Subject: Palletizing robot arm for our bagging lines

Hello,

We build bagging lines for flour mills, feed works and cement plants. Each line should end in a robot arm that takes filled sacks from the conveyor and stacks them on pallets. Please design the arm with its sack gripper. We need 500 a year. Our own drive controller stands beside it and brings 400 V servo power; the site gives air at 6 bar.

The arm is to be rated for 110 kg at the flange, gripper included, at 2403 mm reach. The sacks are woven plastic or paper and leak dust. They weigh up to 50 kg and measure up to 800 x 450 mm, 100 to 160 mm thick. The arm must lay them from a pallet deck 150 mm above the floor to a load 1.8 m high, with the sack's centre up to 1.9 m from the robot's own. Pallets stand on several sides, so we need 330° of swing in all, at 130°/s or more. The sack must turn 270° either way, at 360°/s or more.

Some customers fit their own tools, so the flange must follow ISO 9409-1-125-6-M10. The fixed part may cover 1.4 x 1.2 m of floor. Everything together must stay under 1.5 t, which is what our fitters' cranes lift.

The halls are dusty, at 0 to 40 °C. If power or air fails, neither arm nor sack may drop. ISO 10218-1 applies. Greasing must be possible without taking the arm apart.

We sell against fixed-price tenders, so we aim at about 35,000 euros for arm and gripper, without the controller.

We assume that you have what robot builders usually have: machining, sheet metal, welding, painting and assembly in house, and regular suppliers of castings in iron, steel and light metal, forgings, extrusions, mouldings, gears, heat treatment, drives and pneumatics.

Kind regards,
Head of Purchasing

The designer's answer:

**What the sack and the pallet ask**

The 110 kg at the flange weigh 1080 N. At 145°/s (2.53 rad/s) and full reach, a sack is thrown outward at 2.53² x 2.403 = 15.4 m/s², so a 50 kg sack pushes with 770 N. That is more than its weight, and it sizes the gripper. The pallet sets the heights: with the gripper described below, the wrist pivot must rise to about 2.5 m for the top layer and sink to about 0.9 m for the bottom one.

**Motors at the shoulder, rods to the wrist**

A sack stays level, so four driven axes suffice: swing (J1), lower arm (J2), forearm (J3) and tool (J4).

The forearm's drive could sit at the elbow. Its motor and reducer weigh 74 kg, which would add 74 x 9.81 x 0.945 = 690 N·m to J2. Instead J3 sits on the shoulder axis opposite J2 and turns a 400 mm crank, whose rod tilts the forearm.

A fifth servo could keep the wrist level. A set like J4's weighs about 24 kg, would sit at the tip and would need its own amplifier. Two more parallelograms do the job with cast rods. The price aim settles this.

The short sides of these parallelograms are tilted. The front one runs 230 ahead and 175 up. Were it level, its rod would lose all leverage with the forearm horizontal. As built, the lever never falls below 85 mm.

**Arm lengths and a stand**

The lower arm is 945 long and the forearm 1025. With 155° between them they span 1923 mm. The 260 mm from swing axis to shoulder and the 220 mm from wrist pivot to tool make 2403. At 25° or 155° the drive rod still has 400 x sin 25° = 169 mm of lever, so the controller keeps the angle within these limits and urethane buffers stand just beyond.

On the floor the shoulder would be 700 high. The wrist could then rise to 700 + 945 + 1025 x sin 20° = 1996 mm, which is too low for the top layer. An 830 mm stand of 100 x 100 x 5 steel tube cures that. Its feet reach outward, with two anchors each.

**Torque at each axis**

J1 to J3 use the same type of motor: 5.5 kW, 30 N·m. Allowing 0.8 for efficiency:

J1 has a 4.5:1 spur stage and a 33:1 hollow reducer, 148.5 in all, giving 3.56 kN·m. The reducer is rated 3 and takes 7 at peak. At 145°/s the motor makes 3590 rpm of its 4000.

J2 has 156:1, giving 3.74 kN·m. Holding the load with the lower arm far forward takes about 3 kN·m, with the links' masses still estimated. The reducer is rated 3.5 and takes 8.

J3 has the same ratio and is rated 3. Payload and wrist ask (110 + 50) x 9.81 x 1.025 = 1.6 kN·m, and the forearm a little more. At its 7 kN·m peak and the worst angle, the drive rod carries 7 / 0.169 = 41 kN.

J4 has a 2 kW, 9 N·m motor and 56.7:1, giving 434 N·m at an efficiency of 0.85. At 420°/s the motor makes 3970 rpm.

The reducers' own main bearings carry the links. The lower arm hangs on the right cheek of the turret alone, so that cheek is solid, while the left one has a pocket.

**Cables on the swing axis**

With 330° of swing, an outside cable loop would sweep the cell. J1 and J4 therefore have hollow reducers with their motors beside the axis. Power cores, screened signal cables and an 8 mm hose rise through a fixed tube of 62 mm bore. The wires twist over 0.4 m; the hose ends in a swivel. At the wrist a rotary union with slip rings saves the tool lines from twisting. Power and signals have separate holes in every clamp. At the base they plug into a sheet-steel box with gasket, sealed corners and breather.

**Holding a sack that leaks**

Suction cups weigh less, but woven, dusty sacks leak air and clog filters. Two jaws of nine tubular tines each carry the sack from below, and a guided cylinder presses it down.

The worst push comes from a 50 kg sack only 100 mm thick, whose middle lies 326 mm below the jaw's shaft: 770 x 0.326 = 251 N·m. The jaw's own mass and its share of the sack's weight and of the press force add about 40. An 80 mm cylinder on a 135 mm lever holds 2356 N x 0.135 = 318 N·m at 5 bar. That is only 9% above the 291 asked, too little where a sack could be thrown. Starting and braking push too. While a sack is swung, the controller therefore keeps J1 to 130°/s, the sack's centre within 1.9 m and its whole sideways acceleration to 13 m/s²: 50 x 13 x 0.326 + 40 = 252 N·m, a margin of 1.26 for longer cycles. The swing itself takes 2.27² x 1.9 = 9.8 of the 13, so J1 needs about half a second to reach its speed. These limits are set in the controller before the first run with sacks. Check valves trap the air if the supply fails. Aluminium plates and beams and stainless tubes keep the gripper at an estimated 55 kg.

**Iron near the shoulder, aluminium at the tip**

Five hundred a year pays for patterns and cores, but hardly for steel dies of this size. The large links are sand castings with 1.5° of draft and machined seats. Turret, lower arm, crank and rods are ductile iron; the base is grey cast iron. Weight matters most at the tip, so forearm, elbow plate and wrist housing are A356 aluminium, heat treated to T6. Making the whole arm of aluminium would spend money where it relieves J2 little.

Input gears are case-hardened 16MnCr5. Pivot pins are 42CrMo4, quenched, tempered and ground. The stand's plates and the gripper's aluminium plates are laser-cut; caps and spacers are turned.

**Pivots for dust and heat**

Each passive pivot of the arm has two tapered roller bearings behind lip seals or closed caps. Aluminium grows more than the steel bearings and loses up to 0.045 mm of preload at 45 °C. Graded shims therefore set 0.07 to 0.09 mm in aluminium, against 0.03 to 0.05 in iron.

**Assembly and service**

The stand is welded, then drilled. The base, with its reducer, goes over two dowels: one hole and one slot, because separately drilled holes scatter. The turret follows, then crank and lower arm with their reducers and motors, forearm, wrist, levelling rods, J1's motor and gripper. Lines come last, with J1 at zero. Eyes are filled with bearings on the bench. Elbow, wrist pivot and elbow plate have grease nipples. Rod eyes have plugs, which must be swapped for a nipple at service. Each axis has two reamed 8 mm holes for a zeroing pin, or at J4 for a gauge with two pins.

**Check against the brief**

- Load and reach: 2403 mm is met and the drives hold 110 kg. Strength is to be tested. The forearm's floor opening is the weak spot: in a floor 10 thick its edge would see an estimated 150 MPa at J3's peak, against a yield of 165, and a break there would drop the load. Round the opening the floor is therefore 20 thick. The stress across it falls from about 54 to 39 MPa, so the edge sees 150 x 39 / 54 = 108. In a hard cycle J3 holds about 1.8 kN·m, and starting J2 and J3 together in 0.3 s adds or takes off 2.7. At the worst angle that is 28 MPa with 42 either way, where sand-cast A356-T6 lasts with about 52. This margin of 1.24 rests on estimates, so the strength test must include the edge. The thicker floor weighs about half a kilogram more, which lies behind the elbow and falls on J2 alone.
- Sacks: sizes met. There are 548 mm between the tines for 450 and 193 mm of height for 160; the press reaches down to 73 mm above the tines, measured under its screw heads. Gripper and sack make about 105 kg of the 110, on an estimate: the gripper must be weighed, and lightened if it is above 60 kg.
- Pallet: met, with about 2.15 m for the 1.9 asked, both at the deck and at the top layer.
- Swing: met, 370° at 145°/s, or at 130°/s with a sack, for 330° at 130°/s. The signal cables twist about 460° a metre and bear 470, so there is almost no reserve. The 330° take 165 / 0.4 = 413; the rest of the range must stay locked until a twist test clears it.
- Sack rotation: angle met, 360° either way for 270°. The motor gives 420°/s, but the reducer then turns at 70 rpm, and at the 360°/s asked still at 60, against a continuous 50. This is for short moves only, and the reducer's maker must confirm it before release.
- Flange: met, with six M10 on a 125 mm circle, spigot 160 h8, recess 80 H7 and a 10 mm dowel hole.
- Floor: met, about 1.26 x 0.99 m with cables, of 1.4 x 1.2.
- Mass: estimated at 1325 kg, which is under the limit; to be weighed.
- Dust and temperature: to be tested.
- Power or air failure: spring brakes and check valves are fitted; to be tested, also with a 50 kg sack in full swing, which the brakes may stop harder than the controller's 13 m/s². The jaws hold about (318 - 40) / (50 x 0.326) = 17, so the brakes' stop must first be worked out; if it is harder, J1 needs a softer brake.
- ISO 10218-1: to be assessed on arm and controller; the cell comes under ISO 10218-2. J1 has no fixed stop, only a boss and threads for one; its block and dogs are still to be designed.
- Greasing: met, with the plugs as a nuisance.
- Price: not costed; suppliers' prices must be gathered before 35,000 euros goes into a tender. Passive levelling, one type of motor for three axes, sand castings and the tube stand serve it.

One more trade-off remains: J3's range depends on J2's position. The conduits bend tightly at the ends of both ranges; their radius there is an open point to be calculated, and the clamps must move if it is too small.

design.py (build123d, millimetres) builds the pieces and their assembly, and ends with product, the parts list, where each made piece names the folder of its shop programs. Its other words: bodies: what moves as one, the first standing still; joins: how the copies of a body hold; joints: a tree, each at 0 in the pose drawn; stops: copies that meet at the end of a range; loops: pins that close a linkage; couples: gears, screws, belts and cables; order: each copy with the way it comes from, and how far; show: about six seconds of the product at work; stands: false if it is held, hung or bolted down; mounted: what a wall, door or bench holds; yearly: how many are made in a year; spec: the ratings, loads, sizes and flows of such a product; drives: what moves each axis; tools: tool points with their payload; harnesses: wires and cables with their ends, holds and runs, cut to length. Part 1 of 5:

FILE: design.py
"""Four-axis palletizing robot, 110 kg at 2403 mm, on a welded stand, with a sack gripper."""
import functools
import math
from collections import defaultdict, namedtuple

from build123d import *


# ---------------------------------------------------------------- Kinds of feature

PITCH = {3: 0.5, 4: 0.7, 5: 0.8, 6: 1, 8: 1.25, 10: 1.5, 12: 1.75, 20: 2.5}
CLEARANCE = {3: 3.2, 4: 4.5, 5: 5.5, 6: 6.6, 8: 9, 10: 11, 12: 13.5, 20: 22}
HEAD = {3: (5.5, 2.5), 4: (7, 3), 5: (8.5, 4), 6: (10, 5), 8: (13, 6), 10: (16, 8), 12: (18, 10), 20: (30, 17)}  # across, key
COUNTERSINK = 2.24  # ISO 10642 head, in diameters
CLINCH = {4: (5.4, 7.9, 2), 5: (6.4, 8.7, 2), 6: (8.7, 11, 4)}  # self-clinching nuts: shank, body, height
WASHER = {8: (8.4, 16, 1.6), 10: (10.5, 20, 2), 12: (13, 24, 2.5), 20: (21, 37, 3)}  # ISO 7089: bore, outside, thickness
DOWEL = {10: 24, 12: 50}  # ISO 2338: length by diameter
LEAD_IN, EDGE_BREAK, DRAFT, BACKLASH = 1, 0.5, 1.5, 0.12
SEAL_LEAD, TUBE_TAPER = 30, 20  # degrees to the axis: at the mouth of a lip seal's bore, and on the end of the tube that enters its lip
PILOT_PLAY, BOND_GAP = 0.2, 0.04  # in large milled pilots; round a bearing ring that is set in retaining compound
ZERO_PIN = 8  # each axis has two reamed holes that line up at its zero, for the mastering pin

# "at" lies in the face that is worked, with z pointing out of it.
Holes = namedtuple("Holes", "at points d depth size tapped blind sink cone reamed", defaults=(0, False, False, None, False, False))
Seat = namedtuple("Seat", "at steps seal", defaults=(0,))  # steps: (diameter, depth from the face); seal: the diameter that takes a lip seal
Round = namedtuple("Round", "start outside inside nose taper", defaults=((), EDGE_BREAK, 45))  # steps: (diameter, up to z); nose, taper: the chamfer at the end and its angle
Strip = namedtuple("Strip", "line thickness radius")  # bent sheet, by the corners of its middle line


def clear(at, points, size, depth, sink=None, cone=False):
    return Holes(at, points, CLEARANCE[size], depth, size, sink=sink, cone=cone)


def tapped(at, points, size, depth, blind=True):
    return Holes(at, points, size, depth, size, tapped=True, blind=blind)


def reamed(at, points, d, depth, blind=False):
    """H7, with a lead-in."""
    return Holes(at, points, d, depth, blind=blind, reamed=True)


def clinched(at, points, size, sheet):
    """Holes for self-clinching nuts, which sit behind the sheet."""
    return Holes(at, points, CLINCH[size][0], sheet, size)


def polar(radius, angle):
    return Vector(radius * math.cos(math.radians(angle)), radius * math.sin(math.radians(angle)))


def slope(angle):
    return math.tan(math.radians(angle))


def circle(diameter, count, first=0.0):
    return [tuple(polar(diameter / 2, first + 360 * k / count))[:2] for k in range(count)]


def corners(x, y):
    return [(x, y), (-x, y), (-x, -y), (x, -y)]


FLIP, UPRIGHT, CENTRE = Rot(180, 0, 0), Rot(-90, 0, 0), [(0, 0)]


def above(z, x=0.0, y=0.0):
    return Pos(x, y, z)


def below(z, x=0.0, y=0.0):
    return Pos(x, y, z) * FLIP


def facing(origin, out, x_dir=(0, 0, 1)):
    return Location(Plane(origin, x_dir=x_dir, z_dir=out))


def radial(radius, angle, z):
    """A place on a drum about z."""
    return facing(polar(radius, angle) + Vector(0, 0, z), polar(1, angle))


def between_cranks(diameter, count, pitch):
    """A hollow reducer's bolt circle: three like groups, one between each two crankshafts."""
    return [tuple(polar(diameter / 2, middle + pitch * (k - (count - 1) / 2)))[:2] for middle in (60, 180, 300) for k in range(count)]


# ---------------------------------------------------------------- Axes
# Arm pieces are drawn with x forward or along the link, y up, and z to the robot's right.

J1, J2, J3, J4 = -33, 22, 20, 33
J1_LIMITS, J2_LIMITS, J3_LIMITS, J4_LIMITS = (-185, 185), (-40, 85), (-20, 120), (-360, 360)
ELBOW_LIMITS = (25, 155)  # the controller keeps the angle between the arms, 90 + J2 - J3, within these; buffers stand just beyond
SHOULDER = (260, 700)
LOWER_ARM, FOREARM, CRANK = 945, 1025, 400
REAR_PIN, FRONT_PIN = (-295, 150), (230, 175)  # short sides of the two levelling parallelograms
WRIST_AHEAD, WRIST_DROP = 220, 151  # to the J4 reducer's face
DRIVE_ROD_Z, FRONT_ROD_Z, REAR_ROD_Z = -50, -192, -308

# ---------------------------------------------------------------- Stand

STAND, STAND_HEIGHT, TOP_PLATE, TOP_OPENING = 920, 830, 20, 320
TUBE, TUBE_WALL, TUBE_RADIUS = 100, 5, 8
FOOT_LENGTH, FOOT_WIDTH, FOOT_PLATE, FOOT_HEEL = 270, 170, 12, 60
ANCHOR_HOLES, ANCHOR_D = [(165, 0), (105, 0)], 18
GUSSET, GUSSET_PLATE, FOOT_GUSSET, GUSSET_NOSE = 125, 10, (150, 185), 12
LEG_AT, LEG_LENGTH, RAIL_LENGTH = (STAND - TUBE) / 2, STAND_HEIGHT - TOP_PLATE - FOOT_PLATE, STAND - 2 * TUBE

# ---------------------------------------------------------------- Motors, reducers and gears

Motor = namedtuple("Motor", "frame length cap flange pilot bolts screw shaft shaft_length key key_depth sleeve grip")
MAIN_MOTOR = Motor(174, 240, 42, 18, 114.3, 200, 12, 35, 79, 10, 3.3, 52, 50)  # 114.3 pilot, DIN 6885 key
WRIST_MOTOR = Motor(130, 145, 34, 12, 110, 145, 8, 19, 35, 6, 2.8, 38, 25)
MOTOR_PILOT_HEIGHT, SOCKET_HEIGHT, DRAW_SCREW = 4, 18, 8

# Two-stage cycloidal reducers
Reducer = namedtuple("Reducer", "outside flange bore race top wide disc hole crank module sun planet pins gear_top gear_face")
BASE_REDUCER = Reducer(420, 22, 360, 320, -24, 20, 17, 130, 44, 2, 60, 45, 44, -24, 14)
ARM_REDUCER = Reducer(250, 24, 256, 224, -24, 15, 14, 62, 36, 2, 18, 54, 52, -89.5, 14)
WRIST_REDUCER = Reducer(222, 14, 184, 164, -15, 12, 7, 78, 20, 1, 71, 43, 52, -16, 8)
BASE_CASE = Round(-130, [(379.96, -77), (420, -23)], [(70.2, -106), (360, -23)])
ARM_CASE = Round(-88, [(272, -65), (283.96, -45), (330, -21), (284, -4)], [(256, -4)])
WRIST_CASE = Round(-70, [(170, -66), (222, -15)], [(35.2, -60), (184, -15)])
ARM_CASE_BOLTS, ARM_CARRIER_BOLTS = circle(306, 16, 11.25), circle(224, 16, 11.25)
BASE_CASE_BOLTS, WRIST_CASE_BOLTS = circle(320, 16, 11.25), circle(200, 12, 15)
BASE_CARRIER_CIRCLE, WRIST_CARRIER_CIRCLE = 352, 184
BASE_CARRIER_BOLTS, WRIST_CARRIER_BOLTS = between_cranks(BASE_CARRIER_CIRCLE, 5, 17), between_cranks(WRIST_CARRIER_CIRCLE, 3, 30)
# Two dowels in each carrier enter their link before its seal, bearing and pilot do
BASE_CARRIER_DOWELS = reamed(above(0), circle(BASE_CARRIER_CIRCLE, 3)[1:], 12, 18, blind=True)
WRIST_CARRIER_DOWELS = reamed(above(0), circle(WRIST_CARRIER_CIRCLE, 3)[1:], 10, 11, blind=True)
DOWEL_PLAY, SLOT_TRAVEL = 0.02, 1  # the link slips over one dowel with a reamed hole, and over the other with a slot that has this room each way
# Grease goes in above a reducer and leaves at its floor
BASE_DRAIN, WRIST_DRAIN = tapped(radial(190, 90, -109), CENTRE, 10, 12, blind=False), tapped(radial(111, 0, -60), CENTRE, 6, 10, blind=False)
DRAIN_LENGTH = 45
ARM_CASE_HOLES = clear(above(-21), ARM_CASE_BOLTS, 12, 24)
RING_CORD, RING_GROOVE = 3, (4, 2.3)  # O-rings
BASE_RING, CASE_RING, CARRIER_RING, WRIST_RING, MOTOR_RING = 409, 278, 180, 213, 118

Spur = namedtuple("Spur", "module pinion wheel wheel_z sun_z")  # offset stage ahead of a hollow reducer
BASE_SPUR, WRIST_SPUR = Spur(2, 30, 135, (6, 28), (-40, -22)), Spur(1.5, 40, 72, (10, 21), (-25, -15))
BASE_OFFSET, WRIST_OFFSET = (s.module * (s.pinion + s.wheel) / 2 for s in (BASE_SPUR, WRIST_SPUR))
BASE_GEAR = Round(-55, [(90, -42), (98, -40), (124, -22), (104, 6), (274, 28), (98, 36), (90, 49)], [(76, 49)])
WRIST_GEAR = Round(-34, [(50, -27), (55, -25), (WRIST_REDUCER.module * (WRIST_REDUCER.sun + 2), -15), (60, 10), (111, 21), (55, 23), (50, 30)], [(39, 30)])
BASE_BALLS, WRIST_BALLS, PINION_BALLS = (90, 115, 13), (50, 65, 7), (55, 80, 13)  # 6818, 6810 and 6911
BASE_SEAL, WRIST_SEAL = (70, 90, 10), (35, 47, 7)
BASE_TUBE = Round(-167, [(110, -157), (69.96, 74)], [(62, 74)], 2, TUBE_TAPER)
TUBE_COLLAR, COLLAR_SEAT, COLLAR_BOLTS = 60, -76, circle(48, 4, 45)  # screwed into the tool flange, which so drives the wrist tube
WRIST_TUBE = Round(COLLAR_SEAT, [(TUBE_COLLAR - 0.04, -70.5), (34.96, 45)], [(27, 45)], 1.5, TUBE_TAPER)
COLLAR_TAPS = tapped(below(COLLAR_SEAT), COLLAR_BOLTS, 4, WRIST_TUBE.outside[0][1] - COLLAR_SEAT, blind=False)
TUBE_KEYWAY = (4, 15)  # drives the rotary union: width, reach from the axis
BASE_TUBE_RING, WRIST_TUBE_RING = (67, 2, -118), (33, 1.5, -65)  # seal each tube in its reducer's floor: bore, cord, z
BASE_TUBE_BOLTS = circle(92, 4, 45)
BASE_TUBE_HOLES = clear(below(BASE_TUBE.start), BASE_TUBE_BOLTS, 6, 10)

# Input gears
Pinion = namedtuple("Pinion", "motor module teeth length face neck run_out screw journal", defaults=((),))
PINION_SHOULDER = -41  # the long J1 gear runs in a bearing of its own, pressed on up to here
J1_PINION = Pinion(MAIN_MOTOR, BASE_SPUR.module, BASE_SPUR.pinion, 96, 24, 46, 18, 100, ((60, PINION_SHOULDER), (PINION_BALLS[0] + 0.02, PINION_SHOULDER + PINION_BALLS[2] + 1)))
J2_PINION = Pinion(MAIN_MOTOR, 2, 18, 49, 17, 30, 24, 55)
J3_PINION = Pinion(MAIN_MOTOR, 2, 18, 87, 17, 30, 24, 90)
J4_PINION = Pinion(WRIST_MOTOR, WRIST_SPUR.module, WRIST_SPUR.pinion, 22, 13, 42, 6, 25)
DRAW_GRIP, DRAW_SINK, KEY_RELIEF = 15, 14, 4

# ---------------------------------------------------------------- Base; x forward, y left, z up

BASE_FOOT, BASE_FOOT_HEIGHT, BASE_HEIGHT, BASE_SEAT, BASE_CEILING = 580, 28, 212, 160, 132
BASE_CONE = [(0, 10), (268, 10), (210.5, 175), (209.5, BASE_HEIGHT), (0, BASE_HEIGHT)]
BASE_ROOM = [(0, -10), (256, -10), (205, BASE_CEILING, 12), (0, BASE_CEILING)]
NECK_END, NECK_HALF, NECK_HEIGHT, NECK_WALL = -325, 168, 196, 20
BASE_BOLTS = corners(255, 195) + corners(195, 255)
BASE_HOLES = clear(above(BASE_FOOT_HEIGHT), BASE_BOLTS, 20, BASE_FOOT_HEIGHT, sink=(40, 1))
BASE_RECESS = Seat(above(BASE_HEIGHT), [(380 + PILOT_PLAY, BASE_HEIGHT - BASE_SEAT), (72, BASE_HEIGHT - BASE_CEILING)])
BASE_CASE_HOLES = clear(below(BASE_CEILING), BASE_CASE_BOLTS, 12, BASE_SEAT - BASE_CEILING, sink=(22, 1))
BASE_TUBE_SEAT = Holes(below(BASE_CEILING), CENTRE, 116, 1)
BASE_TUBE_TAPS = tapped(below(BASE_CEILING + BASE_TUBE_SEAT.depth), BASE_TUBE_BOLTS, 6, 14)
NECK_FACE = facing((NECK_END, 0, 0), (-1, 0, 0), (0, -1, 0))  # seen from behind: x right, y up
NECK_BOLTS = [(side * 156, z) for side in (-1, 1) for z in (40, 100, 160)]
NECK_EARTH = (156, 70)
NECK_TAPS = tapped(NECK_FACE, [*NECK_BOLTS, NECK_EARTH], 6, 16)
BASE_FACE = BASE_SEAT - BASE_CASE.start  # the J1 carrier's face above the stand
STAND_DOWEL, DOWEL_PRESS = 12, 0.02  # two are pressed into the stand and locate the robot, whose foot slips over them with a reamed hole and a slot
BASE_DOWELS = reamed(below(0), [(270, -120), (-120, 270)], STAND_DOWEL + DOWEL_PLAY, BASE_FOOT_HEIGHT)
BASE_DRAIN_WAY = Holes(above(BASE_FACE) * BASE_DRAIN.at * above(35), CENTRE, 16, 37)  # at the head of the left rib
J1_ZERO_RADIUS = 243
BASE_ZERO = reamed(above(NECK_HEIGHT), [(-J1_ZERO_RADIUS, 0)], ZERO_PIN, 16, blind=True)
# J1 turns more than once round and has no fixed stop. A cell that limits it bolts a block on this boss and dogs under the turret (ISO 10218-1)
STOP_BOSS, STOP_BOSS_TOP = [(248, 32, 16), (190, 32, 16), (190, -32, 16), (248, -32, 16)], 200
STOP_BOSS_TAPS = tapped(above(STOP_BOSS_TOP), [(236, -22), (236, 22)], 20, 32)

# Connector box, seen from behind; z = 0 is the neck's face
BOX_WIDTH, BOX_LOW, BOX_HIGH, BOX_DEPTH, BOX_SHEET, BACK_SHEET = 470, 10, 205, 80, 2, 3
BOX_MIDDLE, BOX_RELIEF, BOX_GAP, CORNER_BEAD = (0, (BOX_LOW + BOX_HIGH) / 2), 5, 0.3, 12
# Shut against dust and spray: the corners are sealed from inside, and the rim sinks a third into a sponge gasket
BACK_PLATE, GASKET, GASKET_WIDTH, BOX_RIM = (BOX_WIDTH + 6, BOX_HIGH - BOX_LOW + 6), 3, 10, 5
BOX_SIDES = ((-1, BOX_RIM), (-1, BOX_DEPTH - BOX_SHEET / 2), (1, BOX_DEPTH - BOX_SHEET / 2), (1, BOX_RIM))
BOX_ACROSS = Strip([(side * (BOX_WIDTH - BOX_SHEET) / 2, z) for side, z in BOX_SIDES], BOX_SHEET, 2)
BOX_UPWARD = Strip([(BOX_MIDDLE[1] + side * (BOX_HIGH - BOX_LOW - BOX_SHEET) / 2, z) for side, z in BOX_SIDES], BOX_SHEET, 2)
BOX_BOLTS, PILLAR = corners(215, 77), BOX_DEPTH - BOX_SHEET - BACK_SHEET
BOX_HOLES = clear(above(BOX_DEPTH, *BOX_MIDDLE), BOX_BOLTS, 5, BOX_SHEET)
BACK_NUTS = clinched(above(BACK_SHEET, *BOX_MIDDLE), BOX_BOLTS, 5, BACK_SHEET)
BACK_HOLES = clear(above(BACK_SHEET), NECK_BOLTS, 6, BACK_SHEET)
Connector = namedtuple("Connector", "name at cut bolts flange hood")
POWER = Connector("Power", (-15, 80), (35, 86), corners(16, 51.5), (43, 113), (43, 93))  # size 16B bulkhead housing
SIGNAL = Connector("Signal", (55, 80), (35, 65), corners(16, 41.5), (43, 93), (43, 73))  # size 10B: neither hood fits the other's socket
BATTERY_AT, BATTERY_CUT, BATTERY_BOLTS, CELL_AT = (-140, 108), (80, 80), corners(48, 48), corners(18, 18)
AIR_AT, AIR_CUT, TOOL_SOCKET_AT, TOOL_SOCKET_CUT = (168, 150), 20.5, (120, 85), 16.5
BREATHER_AT = (127, 150)  # its membrane keeps the shut box from drawing in damp as it cools
PANEL = above(BOX_DEPTH)
LUG = 0.8  # a ring lug lies under each earth screw: one outside the panel, one inside, one on the base
EARTH_NUTS = [clinched(face, CENTRE, 6, BOX_SHEET) for face in (PANEL * Pos(200, 110), PANEL * below(-BOX_SHEET, 185, 60))]
BACK_EARTH = clear(above(BACK_SHEET), [NECK_EARTH], 6, BACK_SHEET)
SOCKET_NUTS = clinched(PANEL, [(socket.at[0] + u, socket.at[1] + v) for socket in (POWER, SIGNAL) for u, v in socket.bolts], 4, BOX_SHEET)
BATTERY_NUTS = clinched(PANEL, [(BATTERY_AT[0] + u, BATTERY_AT[1] + v) for u, v in BATTERY_BOLTS], 4, BOX_SHEET)
BOARD, BOARD_THICKNESS, BOARD_AT, BOARD_BOLTS, STANDOFF = (160, 46), 1.6, (25, 165), [*corners(75, 18), (-28, 18), (-28, -18)], (4.2, 10)
BOARD_POSTS = [(BOARD_AT[0] - x, BOARD_AT[1] + y) for x, y in BOARD_BOLTS]  # the board faces into the box
HOSE, SWIVEL, TRUNK_LANES = 8, 16, [(-19, 12), (19, 11)]  # power and signals rise through J1 apart, with the hose between them: place, and size as gripped
ENTRY_AT, ENTRY_FRAME, ENTRY_CUT = above(BACK_SHEET, 90, 50), (96, 46, 17), (60, 30)  # split cable entry
ENTRY_HOLES = clear(above(ENTRY_FRAME[2]), [(-40, 0), (40, 0)], 5, ENTRY_FRAME[2])
ENTRY_NUTS = clinched(ENTRY_AT, ENTRY_HOLES.points, 5, BACK_SHEET)
EARTH_BAR_AT, EARTH_BAR = above(BACK_SHEET, -50, 28), (66, 9, 10)
EARTH_BAR_HOLES = clear(above(EARTH_BAR[2]), [(-27, 0), (27, 0)], 4, EARTH_BAR[2])
EARTH_BAR_NUTS = clinched(EARTH_BAR_AT, EARTH_BAR_HOLES.points, 4, BACK_SHEET)

# ---------------------------------------------------------------- Cable clamps: x across the cables, y along them

Clamp = namedtuple("Clamp", "width height holes")
FLAT_CLAMP = Clamp(64, 20, [(-20, 13.5), (0, 13.5), (20, 13.5)])
TRUNK_CLAMP = Clamp(60, 52, sorted([*TRUNK_LANES, (0, SWIVEL - 0.5)]))
CLAMP_LENGTH, STRAP_LENGTH, STRAP_SHEET, STRAP_EAR, PAD_SLIT, PAD_SQUEEZE = 20, 36, 2, 20, 1, 1
# Power and encoder leads lie in pairs of rubber-lined P-clips, back to back under one screw
CLIP_BAND, CLIP_TAB, CLIP_WALL, CLIP_REACH = 12, 1.6, 2, 8.5
ONE_MOTOR, TWO_MOTORS = {"power": 7, "signal": 3.8}, {"power": 10, "signal": 7}  # the leads, as they are gripped


def clip_loop(bore):
    return Pos(CLIP_REACH + bore / 2, 0, CLIP_WALL + bore / 2)


def clip_tap(at):
    return tapped(at, CENTRE, 5, 11)


def clamp_bolts(clamp):
    return [(side * (clamp.width / 2 + 13), 0) for side in (-1, 1)]


def strap_line(clamp):
    x, ear, low, high = (clamp.width + STRAP_SHEET) / 2, clamp.width / 2 + STRAP_EAR, STRAP_SHEET / 2, clamp.height + STRAP_SHEET / 2
    return Strip([(-ear, low), (-x, low), (-x, high), (x, high), (x, low), (ear, low)], STRAP_SHEET, 2)


# ---------------------------------------------------------------- Pivots

# "shoulder" and "seal" are the bearing's abutments on the shaft and in the housing; between them its cage has CAGE_ROOM.
Pivot = namedtuple("Pivot", "name bore outside width shoulder collar seal seal_width cap cap_height bolts screw end_screw")
SMALL = Pivot("Small", 35, 62, 18, 41, 45, 55, 7, 88, 7, circle(75, 4, 45), 5, 10)  # 32007 tapered roller bearings
LARGE = Pivot("Large", 60, 95, 23, 67, 70, 85, 8, 146, 8, circle(122, 6, 30), 6, 12)  # 32012
CAGE_ROOM, CUP_PRESS = 4, 0.04  # the cups are pressed into P7 bores
SMALL_SEAT, LARGE_SEAT = SMALL.outside - CUP_PRESS, LARGE.outside - CUP_PRESS
# A graded shim behind each cup sets the preload: 0.03 to 0.05 in iron; 0.07 to 0.09 in aluminium, which loses up to 0.045 of it at 45 C.
SHIM = 0.5
SPIGOT, EYE_HALF, EYE_GAP, PIN_SOCKET, PIN_THREAD = 6, 28, 8, 30, 24
FORK_INSIDE, FORK_OUTSIDE = 37, 65
ELBOW_HUB, ELBOW_INSIDE, ELBOW_OUTSIDE, PLATE_HUB = 92, 103, 165, (-262, -176)
TIP_HUB, WRIST_INSIDE, WRIST_OUTSIDE = 66, 75, 137
SPACER_LAND = 20


def pin_shape(pivot, start, half, end):
    """Collar for the seal, shoulder and journal, for an eye that is 2 x half wide."""
    return Round(start, [(pivot.collar - 0.02, SPIGOT - half - CAGE_ROOM), (pivot.shoulder, SPIGOT - half), (pivot.bore, end)], nose=LEAD_IN)


def spacer_shape(pivot, half):
    """Its land lies in the eye and keeps it within 0.5 of the axis until the pin comes; a short spacer is all land."""
    length, land, neck = 2 * (half - SPIGOT - pivot.width), pivot.outside - 1, pivot.bore + 12
    steps = [(neck, (length - SPACER_LAND) / 2), (land, (length + SPACER_LAND) / 2), (neck, length)] if length > 2 * SPACER_LAND else [(land, length)]
    return Round(0, steps, [(pivot.bore + 0.2, length)])


def cap_shape(pivot, height, recess, opening):
    return Round(SHIM - SPIGOT, [(pivot.outside - 0.1, 0), (pivot.cap, height)], [(pivot.seal, recess), (opening, height)])


SMALL_SLEEVE = Round(0, [(SMALL.shoulder, CAGE_ROOM), (44.98, 44)], [(35.03, 44)])
LARGE_SLEEVE = Round(0, [(LARGE.shoulder, CAGE_ROOM), (69.98, 96 - CAGE_ROOM), (LARGE.shoulder, 96)], [(60.03, 96)])
EYE_SPACER, TIP_SPACER = spacer_shape(SMALL, EYE_HALF), spacer_shape(SMALL, TIP_HUB)
PLATE_SPACER, ELBOW_SPACER = spacer_shape(LARGE, (PLATE_HUB[1] - PLATE_HUB[0]) / 2), spacer_shape(LARGE, ELBOW_HUB)
LEVEL_PIN = pin_shape(SMALL, -EYE_HALF - EYE_GAP - PIN_SOCKET, EYE_HALF, 21)
ROD_PIN = pin_shape(SMALL, -FORK_OUTSIDE, EYE_HALF, 65)
WRIST_PIN = pin_shape(SMALL, -WRIST_OUTSIDE, TIP_HUB, 103)
ELBOW_SHAFT = pin_shape(LARGE, -ELBOW_OUTSIDE, ELBOW_HUB, 255)
SMALL_SEAL_CAP, LARGE_SEAL_CAP = (cap_shape(pivot, pivot.cap_height, CAGE_ROOM - SPIGOT + pivot.seal_width, pivot.collar + 4) for pivot in (SMALL, LARGE))
SMALL_CAP, LARGE_CAP = cap_shape(SMALL, 7, 3, 0), cap_shape(LARGE, 11, 7, 0)
SMALL_RETAINER, LARGE_RETAINER = Round(0, [(SMALL.shoulder, 8)]), Round(0, [(LARGE.shoulder, 11)])
SMALL_END_PLATE, LARGE_END_PLATE = Round(0, [(102, 9)]), Round(0, [(148, 11)])
SMALL_PLATE_BOLTS, LARGE_PLATE_BOLTS = circle(82, 8, 22.5), circle(120, 6, 30)
SMALL_PLATE_HOLES = clear(above(9), SMALL_PLATE_BOLTS, 6, 9)
LARGE_PLATE_HOLES = clear(above(11), LARGE_PLATE_BOLTS, 8, 11, cone=True)


def end_of(shape):
    return shape.outside[-1][1]


def cap_holes(shape, pivot):
    return clear(above(end_of(shape)), pivot.bolts, pivot.screw, end_of(shape), cone=True)


def centre_hole(shape, pivot):
    return clear(above(end_of(shape)), CENTRE, pivot.end_screw, end_of(shape), cone=True)


def pin_taps(shape, pivot):
    return [tapped(at, CENTRE, pivot.end_screw, PIN_THREAD) for at in (above(end_of(shape)), below(shape.start))]


def through(diameter, x, z0, z1, y=0.0):
    """A bore with a lead-in at both mouths: the upper seat, then the lower."""
    return [Seat(at, [(diameter, (z1 - z0) / 2 + 1)]) for at in (above(z1, x, y), below(z0, x, y))]


def grease_port(at, pivot, boss):
    """A nipple's thread in a boss, and the way on to the room between its bearings."""
    return tapped(at, CENTRE, 6, 10), Holes(at, CENTRE, 5, boss - pivot.outside / 2 + 1)


def cap_taps(seats, pivot):
    return [tapped(seat.at, pivot.bolts, pivot.screw, 2.5 * pivot.screw) for seat in seats]


# ---------------------------------------------------------------- Turret; outlines run round circles (x, y, radius)

DISC, DISC_LOW, DISC_HIGH, DECK_HIGH, TROUGH, TROUGH_FLOOR = 510, 285, 350, 365, (152, 234), 325
CHEEK_INSIDE, CHEEK_OUTSIDE, CHEEK_WEB, CHEEK_RING, CHEEK_BORE, CHEEK_EDGE = 205, 265, 227, 195, 292, 9
TOWER = (SHOULDER[0] + REAR_PIN[0], SHOULDER[1] + REAR_PIN[1])
TOWER_FACE, TOWER_BOSS = REAR_ROD_Z + EYE_HALF + EYE_GAP, 42
LEFT_CHEEK = [(-100, 348, 25), (225, 353, 30), (*SHOULDER, CHEEK_RING), (*TOWER, 54)]
RIGHT_CHEEK = [(35, 348, 25), (225, 353, 30), (*SHOULDER, CHEEK_RING)]  # solid, for it carries the arm
LEFT_POCKET = [(-68, 410, 20), (205, 410, 20), (235, 480, 15), (*SHOULDER, -200), (55, 800, 18), (-40, 765, 20)]
CHEEK_WINDOW = (20, 478, 38)
DECK = [(-100, 346, 19), (225, 346, 19)]
FRONT_WALL = [(232, 348, 13), (300, 462, 13)]
SIDE_LUG, SIDE_LUG_END = [(-25, 358, 18), (70, 358, 18)], 305
LUG_RAMP, LUG_RAMP_X = [(218, 318, 24), (281, 352, 14), (280, 390, 12)], (-52, -28)  # (z, y, radius): sweeps from the disc up to the right lug
LUG_HOLES = clear(facing((0, 380, 0), (0, 1, 0)), [(z, x) for z in (-286, 286) for x in (-15, 60)], 12, 44)  # for transport
SEAT_NECK, SEAT_FLANGE, SEAT_HEIGHT = 122, 180, 180
J1_AXIS = Pos(0, BASE_FACE, 0) * UPRIGHT * Rot(0, 0, 225)  # x points at the motor
J1_MOTOR_AT = J1_AXIS * above(SEAT_HEIGHT, BASE_OFFSET) * Rot(0, 0, 135)
TURRET_RECESS = Seat(J1_AXIS * below(DISC_LOW - BASE_FACE), [(BASE_REDUCER.outside + 2 * PILOT_PLAY, 5), (282, 39), (BASE_BALLS[1] + BOND_GAP, 54.2), (104, 56), (BASE_SEAL[1], 67), (74, 80)], BASE_SEAL[1])
TURRET_MOTOR_SEAT = Seat(J1_MOTOR_AT, [(MAIN_MOTOR.pilot, 6)])
PINION_WELL = 74
PINION_SEAT = Seat(J1_MOTOR_AT * above(-6), [(PINION_BALLS[1] + 0.02, 115)])  # the outer ring floats: the motor locates the gear
TURRET_MOTOR_TAPS = tapped(J1_MOTOR_AT, circle(MAIN_MOTOR.bolts, 4, 45), 12, 18, blind=False)
TURRET_HOLES = clear(J1_AXIS * above(TROUGH_FLOOR - BASE_FACE), BASE_CARRIER_BOLTS[2:-2], 12, 35, sink=(44, 2))
TURRET_NECK_HOLES = TURRET_HOLES._replace(points=BASE_CARRIER_BOLTS[:2] + BASE_CARRIER_BOLTS[-2:], sink=(22, 2))
DRIVER_HOLES = Holes(J1_AXIS * above(SEAT_HEIGHT), [BASE_CARRIER_BOLTS[0], BASE_CARRIER_BOLTS[-1]], 22, TURRET_MOTOR_TAPS.depth)  # two screws go in through the motor's seat
TURRET_DOWELS = reamed(J1_AXIS * FLIP, BASE_CARRIER_DOWELS.points, BASE_CARRIER_DOWELS.d + DOWEL_PLAY, TROUGH_FLOOR - BASE_FACE)
DOG_TAPS = tapped(facing((0, DISC_LOW, 0), (0, -1, 0)), circle(466, 24, 7.5), 12, 20)
CHEEK_SEATS = [Seat(at(z, *SHOULDER), [(CHEEK_BORE, 62)]) for at, z in ((above, CHEEK_OUTSIDE), (below, -CHEEK_OUTSIDE))]
ADAPTER_BOLTS = circle(320, 16)
CHEEK_TAPS = [tapped(seat.at, ADAPTER_BOLTS, 12, 24) for seat in CHEEK_SEATS]
TOWER_SEAT = Seat(below(TOWER_FACE, *TOWER), [(SMALL.collar, PIN_SOCKET)])
TOWER_HOLE = clear(above(-CHEEK_INSIDE, *TOWER), CENTRE, 10, 38)
Buffer = namedtuple("Buffer", "d height stud stud_length")
ELBOW_BUFFER, STOP_BUFFER = Buffer(40, 25, 10, 16), Buffer(60, 30, 12, 18)
STOP_RADIUS, STOP_Z, STOP_FRONT, STOP_REAR, OVERTRAVEL, SADDLE_HALF = 222, 124, -64, 258, 3, 32
STOP_FACES = [Pos(*SHOULDER) * Rot(0, 0, angle) * facing((STOP_RADIUS, -side * STOP_BUFFER.height, 0), (0, side, 0)) for angle, side in ((STOP_FRONT, 1), (STOP_REAR, -1))]
TURRET_BUFFERS = [tapped(face, [(-STOP_Z, 0), (STOP_Z, 0)], STOP_BUFFER.stud, 22) for face in STOP_FACES]
SADDLE = [(*tuple((face * Pos(0, side * SADDLE_HALF)).position)[:2], 2) for face in STOP_FACES for side in (1, -1)]
SADDLE_BLEND = 20  # where the saddle meets the cheeks
LUG_OUTLINE, LUG_HALF, LUG_ZERO = [(160, 10, 10), (245, 10, 10), (245, 30, 10), (130, 100, 10)], 28, (214, -24)  # the face lies along x
ARM_LUGS = (STOP_FRONT - 90 + J2_LIMITS[1] + OVERTRAVEL, STOP_REAR - 90 + J2_LIMITS[0] - OVERTRAVEL)
CRANK_LUGS = (STOP_FRONT - 180 + J3_LIMITS[1] + OVERTRAVEL, STOP_REAR - 180 + J3_LIMITS[0] - OVERTRAVEL)
TURRET_ZEROS = [reamed(facing((-J1_ZERO_RADIUS, DISC_LOW, 0), (0, -1, 0)), CENTRE, ZERO_PIN, DISC_HIGH - DISC_LOW),
                reamed(Pos(*SHOULDER) * Rot(0, 0, 90 + ARM_LUGS[1]) * above(CHEEK_OUTSIDE - 3, *LUG_ZERO), CENTRE, ZERO_PIN, CHEEK_OUTSIDE - 3 - CHEEK_INSIDE),
                reamed(Pos(*SHOULDER) * Rot(0, 0, 180 + CRANK_LUGS[1]) * below(-CHEEK_WEB, *LUG_ZERO), CENTRE, ZERO_PIN, CHEEK_WEB - CHEEK_INSIDE)]
TURRET_GREASE = tapped(J1_MOTOR_AT * facing((-SEAT_NECK / 2, 0, -75), (-1, 0, 0)), CENTRE, 6, 25, blind=False)
TURRET_VENT = tapped(facing((85, DECK_HIGH, -85), (0, 1, 0)), CENTRE, 10, 14)  # lets the air out at the first filling
TURRET_VENT_WAY = Holes(TURRET_VENT.at, CENTRE, 8.5, 41)
POST = Strip([(88, DECK_HIGH + 2), (28, DECK_HIGH + 2), (28, 470), (113, 555)], 4, 5)
POST_FOOT, POST_HEAD, POST_WAIST = (-56, 112), (-18, 90), 460
POST_HOLES = clear(facing((68, DECK_HIGH + POST.thickness, 0), (0, 1, 0)), [(-38, 0), (100, 0)], 6, POST.thickness)
POST_TAPS = tapped(POST_HOLES.at * above(-POST.thickness), POST_HOLES.points, 6, 15)
CABLE_Z = 36  # the arm cables pass the shoulder between the two hubs
POST_TRUNK = clinched(facing((26, 440, 0), (-1, 0, 0)), clamp_bolts(TRUNK_CLAMP), 6, POST.thickness)
POST_CLAMP = clinched(facing(Vector(*POST.line[2], CABLE_Z) + polar(98, 45) + polar(2, 135), polar(1, 135)), clamp_bolts(FLAT_CLAMP), 6, POST.thickness)
SEAT_CLIP = clip_tap(J1_MOTOR_AT * facing((SEAT_FLANGE / 2, 0, -TURRET_MOTOR_TAPS.depth / 2), (1, 0, 0), (0, 0, -1)))
J1_CLIP = clip_tap(J1_MOTOR_AT * facing((40, -SEAT_FLANGE / 2, -TURRET_MOTOR_TAPS.depth / 2), (0, -1, 0)) * Rot(0, 0, 150))
CHEEK_CLIP = clip_tap(above(CHEEK_OUTSIDE - 3, 56, 500) * Rot(0, 0, -90))
GROMMET_AT, GROMMET_HOLES = below(CLAMP_LENGTH + 1 - CHEEK_WEB, *CHEEK_WINDOW[:2]) * Rot(0, 0, 90), {"power": 12, "signal": -12}  # grips J3's leads in the cheek's window

# Shoulder adapters; z = 0 is the carrier's face, CARRIER_FACE from the robot's middle
CARRIER_FACE, ADAPTER, ADAPTER_FLANGE, ADAPTER_DISH = 200, 346, 22, 254
J2_MOTOR_FACE, J3_MOTOR_FACE = 24, 62
ADAPTER_SEAT = CHEEK_OUTSIDE - CARRIER_FACE
ADAPTER_HOLES = clear(above(ADAPTER_SEAT + ADAPTER_FLANGE), ADAPTER_BOLTS, 12, ADAPTER_FLANGE, sink=(20, 11))
JACK_TAPS = tapped(ADAPTER_HOLES.at, circle(320, 4, 56.25), 8, ADAPTER_FLANGE, blind=False)  # for screws that press the adapter out of its cheek
GUARD_SEAT, GUARD_BOLTS = (44, 30, 35), [(-14, 0), (14, 0)]  # two blocks behind the J3 motor, which stands out furthest, take a cell's guard or dress pack
GUARD_HOLES, GUARD_TAP = clear(above(GUARD_SEAT[2]), GUARD_BOLTS, 6, GUARD_SEAT[2]), tapped(above(GUARD_SEAT[2]), CENTRE, 8, 16)
GUARD_SEAT_TAPS = [tapped(Rot(0, 0, angle) * ADAPTER_HOLES.at * Pos(150, 0), GUARD_BOLTS, 6, 13) for angle in (33.75, -56.25)]
J2_CLIP, J3_CLIP = (clip_tap(ADAPTER_HOLES.at * Pos(polar(150, side * 11.25 - 90)) * Rot(0, 0, -90 - side * 25)) for side in (-1, 1))


def adapter_shape(motor_face):
    top = ADAPTER_SEAT + ADAPTER_FLANGE
    return Round(-3, [(CHEEK_BORE - PILOT_PLAY, ADAPTER_SEAT), (ADAPTER, top)], [(ARM_REDUCER.outside + PILOT_PLAY / 2, 0), (84, motor_face - 6), (MAIN_MOTOR.pilot, motor_face), (ADAPTER_DISH, top)])


def adapter_carrier_holes(motor_face):
    return clear(above(motor_face), ARM_CARRIER_BOLTS, 12, motor_face, sink=(20, 13))


def adapter_motor_taps(motor_face):
    return tapped(above(motor_face), circle(MAIN_MOTOR.bolts, 4, 45), 12, min(motor_face, 26), blind=motor_face > 26)


# ---------------------------------------------------------------- Links; rows are (x, y0, y1, z0, z1)

Link = namedtuple("Link", "rows parting edge")
HUB_FACE = 155
HUB_POCKET = [(284 + PILOT_PLAY, 22), (278, 63)]

ARM = Link([(0, -170, 80, 69, 148), (110, -170, 79, 62, 148), (190, -163, 78, 10, 148), (270, -156, 76, -38, 148), (400, -149, 73, -75, 149),
            (550, -144, 72, -125, 152), (680, -129, 72, -152, 156), (800, -99, 73, -158, 158), (LOWER_ARM, -76, 76, -158, 158)], 100, 26)
ARM_WALL, ARM_HUB, ARM_HUB_BACK, ARM_EAR, ARM_ROOM = 12, 182, 64, 85, (140, 735)
ARM_FORK = [(775, -190, 20), (1100, -190, 20), (1100, 130, 20), (775, 130, 20)]
ARM_FRONT_WINDOWS, ARM_REAR_WINDOWS, ARM_WINDOW = [(300, 52), (440, 32), (580, 12)], [(390, 20), (548, -25)], (100, 62)  # (x, z)
ARM_POCKET = Seat(above(HUB_FACE), HUB_POCKET)
ARM_CASE_TAPS = tapped(ARM_POCKET.at, ARM_CASE_BOLTS, 12, 25)
ARM_GREASE = tapped(below(ARM_HUB_BACK), [(-40, 105), (-40, -105)], 10, 28, blind=False)
ARM_ELBOW = through(LARGE.collar, LOWER_ARM, -ELBOW_OUTSIDE, ELBOW_OUTSIDE)
ARM_PLATE_TAPS = tapped(ARM_ELBOW[0].at, LARGE_PLATE_BOLTS, 8, 18)
ARM_CLAMPS = [tapped(facing(at, (0, 1, 0)), clamp_bolts(FLAT_CLAMP), 6, 13) for at in ((215, 84, CABLE_Z + 8), (475, 82, 62), (620, 74, -25), (665, 74, -25))]
ARM_DRESS_TAPS = [tapped(facing((x, y, 0), (0, 1, 0)), [(-120, 0), (120, 0)], 8, 22) for x, y in ((835, 74), (930, 84))]  # for a user's brackets
ARM_BUFFERS = [tapped(facing((640, 88, -104), (0, 1, 0)), CENTRE, 10, 20), tapped(facing((290, 80, -15), (0, 1, 0)), CENTRE, 10, 20),
               tapped(facing((690, -133, 0), (0, -1, 0)), [(-45, 0), (45, 0)], 10, 20)]
PAD_DEPTH = 30
ARM_ZERO = reamed(Rot(0, 0, ARM_LUGS[1]) * above(STOP_Z + LUG_HALF, *LUG_ZERO), CENTRE, ZERO_PIN, 2 * LUG_HALF)

CRANK_WEB = Link([(90, -118, 128, -150, -84), (190, -86, 104, -146, -86), (270, -62, 80, -126, -88), (330, -53, 64, -112, -89), (CRANK, -50, 51, -111, -89)], -100, 8)
CRANK_RIB = Link([(140, 40, 100, -122, -82), (240, 16, 82, -118, -52), (295, 8, 68, -110, -4), (330, 14, 58, -109, 8)], -100, 7)
CRANK_HUB, CRANK_HUB_BACK, FORK_EAR = 178, -77, 56
FORK_LEFT, FORK_RIGHT = (DRIVE_ROD_Z - FORK_OUTSIDE, DRIVE_ROD_Z - FORK_INSIDE), (DRIVE_ROD_Z + FORK_INSIDE, DRIVE_ROD_Z + FORK_OUTSIDE)
CRANK_EAR = [(CRANK, 0, FORK_EAR), (305, 56, 16), (305, 18, 16)]
CRANK_POCKET = Seat(below(-HUB_FACE), HUB_POCKET)
CRANK_CASE_TAPS = tapped(CRANK_POCKET.at, ARM_CASE_BOLTS, 12, 25)
CRANK_GREASE = tapped(above(CRANK_HUB_BACK), [(-40, 105), (-40, -105)], 10, 15, blind=False)
CRANK_FORK = through(SMALL.collar, CRANK, FORK_LEFT[0], FORK_RIGHT[1])
CRANK_PLATE_TAPS = tapped(CRANK_FORK[1].at, SMALL_PLATE_BOLTS, 6, 14)
CRANK_ZERO = reamed(Rot(0, 0, CRANK_LUGS[1]) * below(-STOP_Z - LUG_HALF, *LUG_ZERO), CENTRE, ZERO_PIN, 2 * LUG_HALF)

DRIVE_ROD = Link([(0, -36, 36, -23, 23), (90, -20, 52, -23, 23), (250, 10, 94, -23, 23), (470, 12, 98, -23, 23), (695, 10, 94, -23, 23),
                  (855, -20, 52, -23, 23), (LOWER_ARM, -36, 36, -23, 23)], 0, 10)
REAR_ROD = Link([(0, -34, 34, -23, 23), (130, -22, 22, -16, 16), (LOWER_ARM - 130, -22, 22, -16, 16), (LOWER_ARM, -34, 34, -23, 23)], 0, 8)
FRONT_ROD = Link([(0, -32, 32, -20, 20), (130, -19, 19, -13, 13), (FOREARM - 130, -19, 19, -13, 13), (FOREARM, -32, 32, -20, 20)], 0, 8)
DRIVE_EYE, LEVEL_EYE = 52, 47


def rod_eyes(rod):
    return [through(SMALL_SEAT, x, -EYE_HALF, EYE_HALF) for x in (0, rod.rows[-1][0])]


def rod_grease(rod, eye):
    return [tapped(facing((x, eye, 0), (0, 1, 0)), CENTRE, 6, eye - SMALL.outside / 2 + 0.5, blind=False) for x in (0, rod.rows[-1][0])]


FORE = Link([(-CRANK, -50, 50, -111, 11), (-320, -19, 88, -111, 16), (-220, -1, 126, -104, 58), (-110, -28, 165, -91, 84), (0, -52, 186, -87, 87),
             (120, -26, 196, -87, 87), (230, 35, 195, -85, 85), (335, 52, 188, -82, 82), (600, 22, 142, -73, 73), (890, -30, 84, -64, 64),
             (FOREARM, -52, 52, -62, 62)], -20, 19)
FORE_WALL, FORE_ROOM, ELBOW_BOSS, ELBOW_TUBE, TIP_BOSS, TIP_TUBE, TIP_GAP = 10, (-285, 940), 77, 60, 58, 39, 40
FORE_ROOM_PITCH = 20  # between the sections of the core, which follows the arch under the tail
FORE_RIM = 10  # the floor is this much thicker round the opening under the tail, whose edge is the forearm's weak spot
FORE_CORE = FORE._replace(rows=[(x, y0 + FORE_RIM * (x in (-220, -110)), *others) for x, y0, *others in FORE.rows])
TAIL_GAP = [(-480, -90, 15), (-290, -90, 15), (-350, 120, 15), (-480, 120, 15)]
TIP_MOUTH = [(965, -24), (853, 132)]  # floor and top of the axis of its rear end, which is fully round; the floor lies in the bearing tube
FORE_SLOTS = [[(425, 108, 25), (510, 97, 25)], [(665, 72, 24), (775, 51, 24)], [(-235, 62, 20), (-195, 70, 20)]]
FORE_ENTRY = [(-24, -210, 38), (6, -120, 30), (-46, -120, 30)]  # (z, x, radius): the opening under the tail narrows as the tail does
FORE_TOP_WINDOWS, FORE_TOP_WINDOW = [(370, 183), (560, 150), (750, 113)], (95, 55)
FORE_TAIL = through(SMALL.collar, -CRANK, FORK_LEFT[0], FORK_RIGHT[1])
FORE_ELBOW = through(LARGE_SEAT, 0, -ELBOW_HUB, ELBOW_HUB)
FORE_TIP = through(SMALL_SEAT, FOREARM, -TIP_HUB, TIP_HUB)
FORE_PLATE_TAPS = tapped(FORE_TAIL[1].at, SMALL_PLATE_BOLTS, 6, 14)
FORE_CLAMP_SEATS, FORE_CLAMP_PAD = [facing((440, 77, 0), polar(1, 83)), facing((715, 34, 0), polar(1, 80))], 35  # each between two side slots, where fingers reach it
FORE_CLAMPS = [clear(seat * below(-FORE_CLAMP_PAD), clamp_bolts(FLAT_CLAMP), 6, FORE_CLAMP_PAD) for seat in FORE_CLAMP_SEATS]
FORE_DRESS_TAPS = tapped(above(ELBOW_HUB, 185, 118), corners(42, 35), 8, 18, blind=False)  # in a pad for a user's equipment
FORE_SIDE_TAP = tapped(below(-86, 205, 60), CENTRE, 8, FORE_WALL + 2, blind=False)  # for a user's hose clip
ELBOW_GREASE = grease_port(radial(ELBOW_BOSS, -70, FORE.parting), LARGE, ELBOW_BOSS)
TIP_GREASE = grease_port(Pos(FOREARM, 0) * radial(TIP_BOSS, -90, FORE.parting), SMALL, TIP_BOSS)

PLATE_FRAME, PLATE_Z, PLATE_PARTING, PLATE_WEB, PLATE_BOSS = [(0, 0, 62), (230, 168, 30), (-295, 146, 30)], (-256, -230), -243, 12, 60
PLATE_POCKET = [(0, 0, -88), (78, 80, 12), (150, 152, 12), (-205, 140, 12), (-92, 58, 12)]
PLATE_WINDOW = [(-75, 120, 21), (-35, 122, 21)]
PLATE_INSIDE = FRONT_ROD_Z - EYE_HALF - EYE_GAP
PLATE_BORE = through(LARGE_SEAT, 0, *PLATE_HUB)
PLATE_FRONT = through(SMALL.collar, FRONT_PIN[0], PLATE_INSIDE - PIN_SOCKET, PLATE_INSIDE, FRONT_PIN[1])
PLATE_FRONT_TAPS = tapped(PLATE_FRONT[1].at, SMALL_PLATE_BOLTS, 6, 14)
PLATE_REAR = Seat(below(TOWER_FACE, *REAR_PIN), [(SMALL.collar, PIN_SOCKET)])
PLATE_REAR_HOLE = clear(above(PLATE_INSIDE, *REAR_PIN), CENTRE, 10, 15)
PLATE_GREASE = grease_port(radial(ELBOW_BOSS - 0.5, -70, sum(PLATE_HUB) / 2), LARGE, ELBOW_BOSS)

WRIST_DRUM, WRIST_LOW, WRIST_DECK, WRIST_SEAT, WRIST_PAD, WRIST_PAD_HEIGHT = 240, -155, -105, 66, 136, 30
WRIST_SIDE, WRIST_SIDE_Z = [(95, -20, 22), (150, -122, 24), (276, -106, 40), (285, 95, 24), (*FRONT_PIN, 40)], (-148, -116)
WRIST_WINDOW = [(205, -42, 26), (205, -2, 26)]
WRIST_ARM, WRIST_ARM_Z, WRIST_EAR = [(0, 0, 52), (135, -125, 24), (150, -125, 18), (95, -30, 20)], (84, 132), 57
WRIST_BRIDGE, WRIST_BRIDGE_WINDOWS = [(48, -72, 9), (128, -138, 9)], (84, -102, 34)
HORN_Z, HORN_BOSS = (FRONT_ROD_Z + EYE_HALF + EYE_GAP, -112), 45
J4_AXIS = Pos(WRIST_AHEAD, -WRIST_DROP, 0) * UPRIGHT * Rot(0, 0, -90)  # x points at the motor
J4_MOTOR_AT = J4_AXIS * above(WRIST_SEAT, WRIST_OFFSET) * Rot(0, 0, 180)
WRIST_RECESS = Seat(J4_AXIS * below(WRIST_LOW + WRIST_DROP), [(WRIST_REDUCER.outside + PILOT_PLAY, 4), (142, 27), (WRIST_BALLS[1] + BOND_GAP, 34.2), (58, 36), (WRIST_SEAL[1], 44), (37, 62)], WRIST_SEAL[1])
WRIST_MOTOR_SEAT, WRIST_WELL_BOSS = Seat(J4_MOTOR_AT, [(WRIST_MOTOR.pilot, 6), (66, 59), (42, WRIST_SEAT)]), 88
WRIST_MOTOR_TAPS = tapped(J4_MOTOR_AT, circle(WRIST_MOTOR.bolts, 4, 45), 8, 21)
WRIST_GRIP = 33
WRIST_HOLES = clear(J4_AXIS * above(WRIST_DECK + WRIST_DROP), WRIST_CARRIER_BOLTS[1:-1], 8, WRIST_DECK + WRIST_DROP, sink=(25, WRIST_DECK + WRIST_DROP - WRIST_GRIP))
WRIST_WELL_HOLES = clear(J4_AXIS * above(WRIST_SEAT), [WRIST_CARRIER_BOLTS[0], WRIST_CARRIER_BOLTS[-1]], 8, WRIST_SEAT, sink=(17, WRIST_SEAT - WRIST_GRIP))  # under the motor
WRIST_DOWELS = reamed(J4_AXIS * FLIP, WRIST_CARRIER_DOWELS.points, WRIST_CARRIER_DOWELS.d + DOWEL_PLAY, 16, blind=True)
WRIST_ZERO = reamed(J4_AXIS * radial(WRIST_DRUM / 2, 90, 11), CENTRE, ZERO_PIN, 10, blind=True)  # J4's gauge has two pins: one here, one in the flange below
WRIST_FORK = [Seat(above(WRIST_OUTSIDE), [(SMALL.outside, 35), (SMALL.collar, 70)]), Seat(below(-WRIST_OUTSIDE), [(SMALL.collar, 70)])]
WRIST_PLATE_TAPS = tapped(WRIST_FORK[1].at, SMALL_PLATE_BOLTS, 6, 14)
HORN_SEAT = Seat(below(HORN_Z[0], *FRONT_PIN), [(SMALL.collar, PIN_SOCKET)])
HORN_HOLE = clear(above(HORN_Z[1], *FRONT_PIN), CENTRE, 10, 15)
WRIST_DRESS_TAPS = [tapped(HORN_HOLE.at, circle(66, 8, 22.5), 6, 12), tapped(below(WRIST_SIDE_Z[0], 255, 60), CENTRE, 8, 16)]  # on horn and side, for a user's hose brackets
WRIST_GREASE = tapped(J4_AXIS * radial(WRIST_DRUM / 2, 105, 11), CENTRE, 6, 12)
WRIST_GREASE_WAY = Holes(WRIST_GREASE.at, CENTRE, 5, 50)
WRIST_VENT = tapped(facing((202, WRIST_DECK, -49), (0, 1, 0)), CENTRE, 6, 10)  # lets the air out at the first filling
WRIST_VENT_WAY = Holes(WRIST_VENT.at, CENTRE, 5, 27)
SHELF = Strip([(28, WRIST_SIDE_Z[1] + 2), (-17, WRIST_SIDE_Z[1] + 2), (-17, 8)], 4, 5)  # (y, z)
SHELF_X, SHELF_AT = (133, 175), (154, 15)
SHELF_HOLES = clear(above(WRIST_SIDE_Z[1] + SHELF.thickness, *SHELF_AT), [(-11, 0), (11, 0)], 6, SHELF.thickness)
SHELF_TAPS = tapped(below(WRIST_SIDE_Z[0], *SHELF_AT), SHELF_HOLES.points, 6, 32, blind=False)
SHELF_CLAMP = clinched(facing((SHELF_AT[0], -15, -47), (0, 1, 0)), clamp_bolts(FLAT_CLAMP), 6, SHELF.thickness)
# A rotary union with slip rings stands on the wrist tube, so that J4 twists no line
UNION, UNION_FOOT, UNION_AT = Round(0, [(33, 64), (14, 80)]), 6, J4_AXIS * above(WRIST_DECK + WRIST_DROP)
UNION_HOLES = clear(above(UNION_FOOT), [(-24, 32), (-24, -32)], 5, UNION_FOOT)
UNION_TAPS = tapped(UNION_AT, UNION_HOLES.points, 5, 12)
UNION_SOCKET, UNION_ELBOW, UNION_STEM = radial(26, 90, 28), radial(22, 90, 72), 22

# Tool flange to ISO 9409-1-125-6-M10: spigot 160 h8, recess 80 H7
TOOL_FLANGE = Round(-88, [(159.97, -80), (222, -66)], [(80, -80), (34, COLLAR_SEAT), (TUBE_COLLAR, -70.2), (170.1, -66)])
TOOL_BOLTS, TOOL_DOWEL = circle(125, 6, 30), [(62.5, 0)]
FLANGE_HOLES = clear(below(TOOL_FLANGE.outside[0][1]), WRIST_CASE_BOLTS, 8, 14, sink=(14, 2))
COLLAR_HOLES = clear(FLANGE_HOLES.at, COLLAR_BOLTS, 4, COLLAR_SEAT - TOOL_FLANGE.inside[0][1], cone=True)
FLANGE_TAPS = tapped(below(TOOL_FLANGE.start), TOOL_BOLTS, 10, 18, blind=False)
FLANGE_DOWEL = Holes(below(TOOL_FLANGE.start), TOOL_DOWEL, 10, 18)
FLANGE_ZERO = reamed(radial(WRIST_REDUCER.outside / 2, 0, -73), CENTRE, ZERO_PIN, 10, blind=True)

# ---------------------------------------------------------------- Gripper; x along the sack, z = 0 at the tool flange

MOUNT, MOUNT_PLATE, MOUNT_PILOT, MOUNT_BORE, PLATE_CORNER = (230, 190), 20, (79.96, 4), 44, 12
BEAM, BEAM_LENGTH, BEAM_Y, BEAM_PORTS, BEAM_SLOT = (40, 80), 760, 70, (-20, 20), (8, 4, 18, 11)  # slot: mouth, lip, width, depth
BEAM_LAND, BEAM_GRIP = 240, 79  # both narrow faces are milled over this length, to this height within 0.03
BEAM_Z, BEAM_BOLTS = -MOUNT_PLATE - BEAM_GRIP / 2, corners(95, BEAM_Y)
MOUNT_HOLES = clear(below(-MOUNT_PLATE), TOOL_BOLTS, 10, MOUNT_PLATE, sink=(18, 10.5))
# Steel sleeves through the beams bear the screws' load and stand in the mount as ring dowels
SLEEVE_BORE, SLEEVE_SOCKET, BEAM_NIP = 14, 5, 0.1
BEAM_SLEEVE = Round(0, [(SLEEVE_BORE - 0.05, BEAM_GRIP + SLEEVE_SOCKET - BEAM_NIP)], nose=LEAD_IN)
SLEEVE_HOLE = clear(below(0), CENTRE, 8, end_of(BEAM_SLEEVE))
MOUNT_TAPS = tapped(below(-MOUNT_PLATE), BEAM_BOLTS, 8, MOUNT_PLATE, blind=False)._replace(sink=(SLEEVE_BORE, SLEEVE_SOCKET))
MOUNT_DOWEL = Holes(above(0), TOOL_DOWEL, 5, MOUNT_PLATE, sink=(10, 12))  # the dowel stands on a floor with a hole for a drift
BEAM_HOLES = Holes(above(BEAM[1] / 2), [(x, 0) for x, _ in BEAM_BOLTS[:2]], SLEEVE_BORE, BEAM[1])
BEAM_TAPS = [tapped(facing((side * BEAM_LENGTH / 2, 0, 0), (side, 0, 0)), [(z, 0) for z in BEAM_PORTS], 8, 24) for side in (1, -1)]
CROSS_PLATE, CROSS_Z, PRESS_BOLTS = 10, -MOUNT_PLATE - BEAM_GRIP, corners(48, 15)
JAW_Y, JAW_Z, SHAFT, SHAFT_WALL, SHAFT_LENGTH = 170, -115, 25, 5, 860
END_PLATE, UNIT_BOLTS, SHAFT_HOLE = 12, [(0, -49.5), (0, 49.5)], 30  # UCFL205 flanged bearings
END_OUTLINE = [(-205, -182, 12), (-160, -182, 20), (-92, -274, 20), (-46, -274, 20), (-54, -182, 6), (205, -182, 12), (205, -45, 12), (100, -16, 20), (-100, -16, 20), (-205, -45, 12)]
END_WINDOW, END_WINDOW_AT = (120, 50), (45, -135)
CYLINDER_FOOT, CYLINDER_EYE, CYLINDER_STROKE, CYLINDER_X, EYE_WIDTH = (-70, -250), (10, -135), 80, 348.5, 21  # the eye from the jaw's shaft
BUSH_SOCKET, WIDE_WASHER = 16, (10.5, 28, 4)
PIVOT_BUSH = Round(-10, [(BUSH_SOCKET - 0.03, 0), (40, 20.5), (15.96, 42.5)])  # stands in a reamed hole, clamped by a through bolt; the cylinder's 16 mm eye turns on it
BUSH_HOLE = clear(above(end_of(PIVOT_BUSH)), CENTRE, 10, end_of(PIVOT_BUSH) - PIVOT_BUSH.start)
JAW_ARM, JAW_ARM_X, TINE_BAR_AT = 20, 297, (112, -138)
JAW_OUTLINE, JAW_WINDOW = [(0, 0, 26), (*CYLINDER_EYE, 24), *((TINE_BAR_AT[0], TINE_BAR_AT[1] + y, 20) for y in (-16, 16)), (85, -60, 14)], (52, -88, 30)
TINE_BAR, TINE_BAR_BOLTS, TINE_BAR_PINS = (25, 60), [(0, -8.5), (0, 8.5)], [(0, -21), (0, 21)]  # at each end two spring pins carry the tines' moment
TINE, TINE_WALL, TINES, TINE_PITCH, TINE_DROP, TINE_BEND, TINE_REACH = 16, 2, 9, 62, 276, 80, 247
TINE_PIN, TINE_PIN_LENGTH, TINE_PIN_DROP = 4, 24, 15
JAW_BORE = Seat(above(JAW_ARM), [(SHAFT + 0.03, JAW_ARM)])
JAW_BAR_HOLES = clear(above(JAW_ARM, *TINE_BAR_AT), TINE_BAR_BOLTS, 8, JAW_ARM)
JAW_PIN, JAW_PIN_LENGTH, JAW_PIN_ANGLE = 8, 50, 35
JAW_PIN_HOLE = Holes(radial(30, JAW_PIN_ANGLE, JAW_ARM / 2), CENTRE, JAW_PIN, 66)
JAW_BAR_PINS = Holes(JAW_BAR_HOLES.at, TINE_BAR_PINS, JAW_PIN, JAW_ARM)
SHAFT_HOLES = Holes(facing((SHAFT / 2, 0, 0), (1, 0, 0)), [(side * (JAW_ARM_X + JAW_ARM / 2), 0) for side in (-1, 1)], JAW_PIN, SHAFT)
TINE_X = [(k - (TINES - 1) / 2) * TINE_PITCH for k in range(TINES)]
TINE_HOLES = reamed(above(TINE_BAR[1] / 2), [(x, 0) for x in TINE_X], TINE, TINE_BAR[1])
TINE_PIN_HOLES = Holes(facing((0, TINE_BAR[0] / 2, TINE_BAR[1] / 2 - TINE_PIN_DROP), (0, 1, 0), (1, 0, 0)), TINE_HOLES.points, TINE_PIN, TINE_BAR[0])
TINE_BAR_TAPS = [tapped(facing((side * JAW_ARM_X, 0, 0), (side, 0, 0), (0, 1, 0)), TINE_BAR_BOLTS, 8, 18) for side in (1, -1)]
TINE_BAR_SOCKETS = [Holes(taps.at, TINE_BAR_PINS, JAW_PIN, JAW_PIN_LENGTH - JAW_ARM + 2, blind=True) for taps in TINE_BAR_TAPS]
PRESS_BODY, PRESS_STROKE, PRESS_YOKE = (112, 48, 163), 125, 12  # guided cylinder, 32 bore
PRESS_PLATE, PRESS_LENGTH = Strip([(-150, 18.5), (-120, -1.5), (120, -1.5), (150, 18.5)], 3, 4), 480
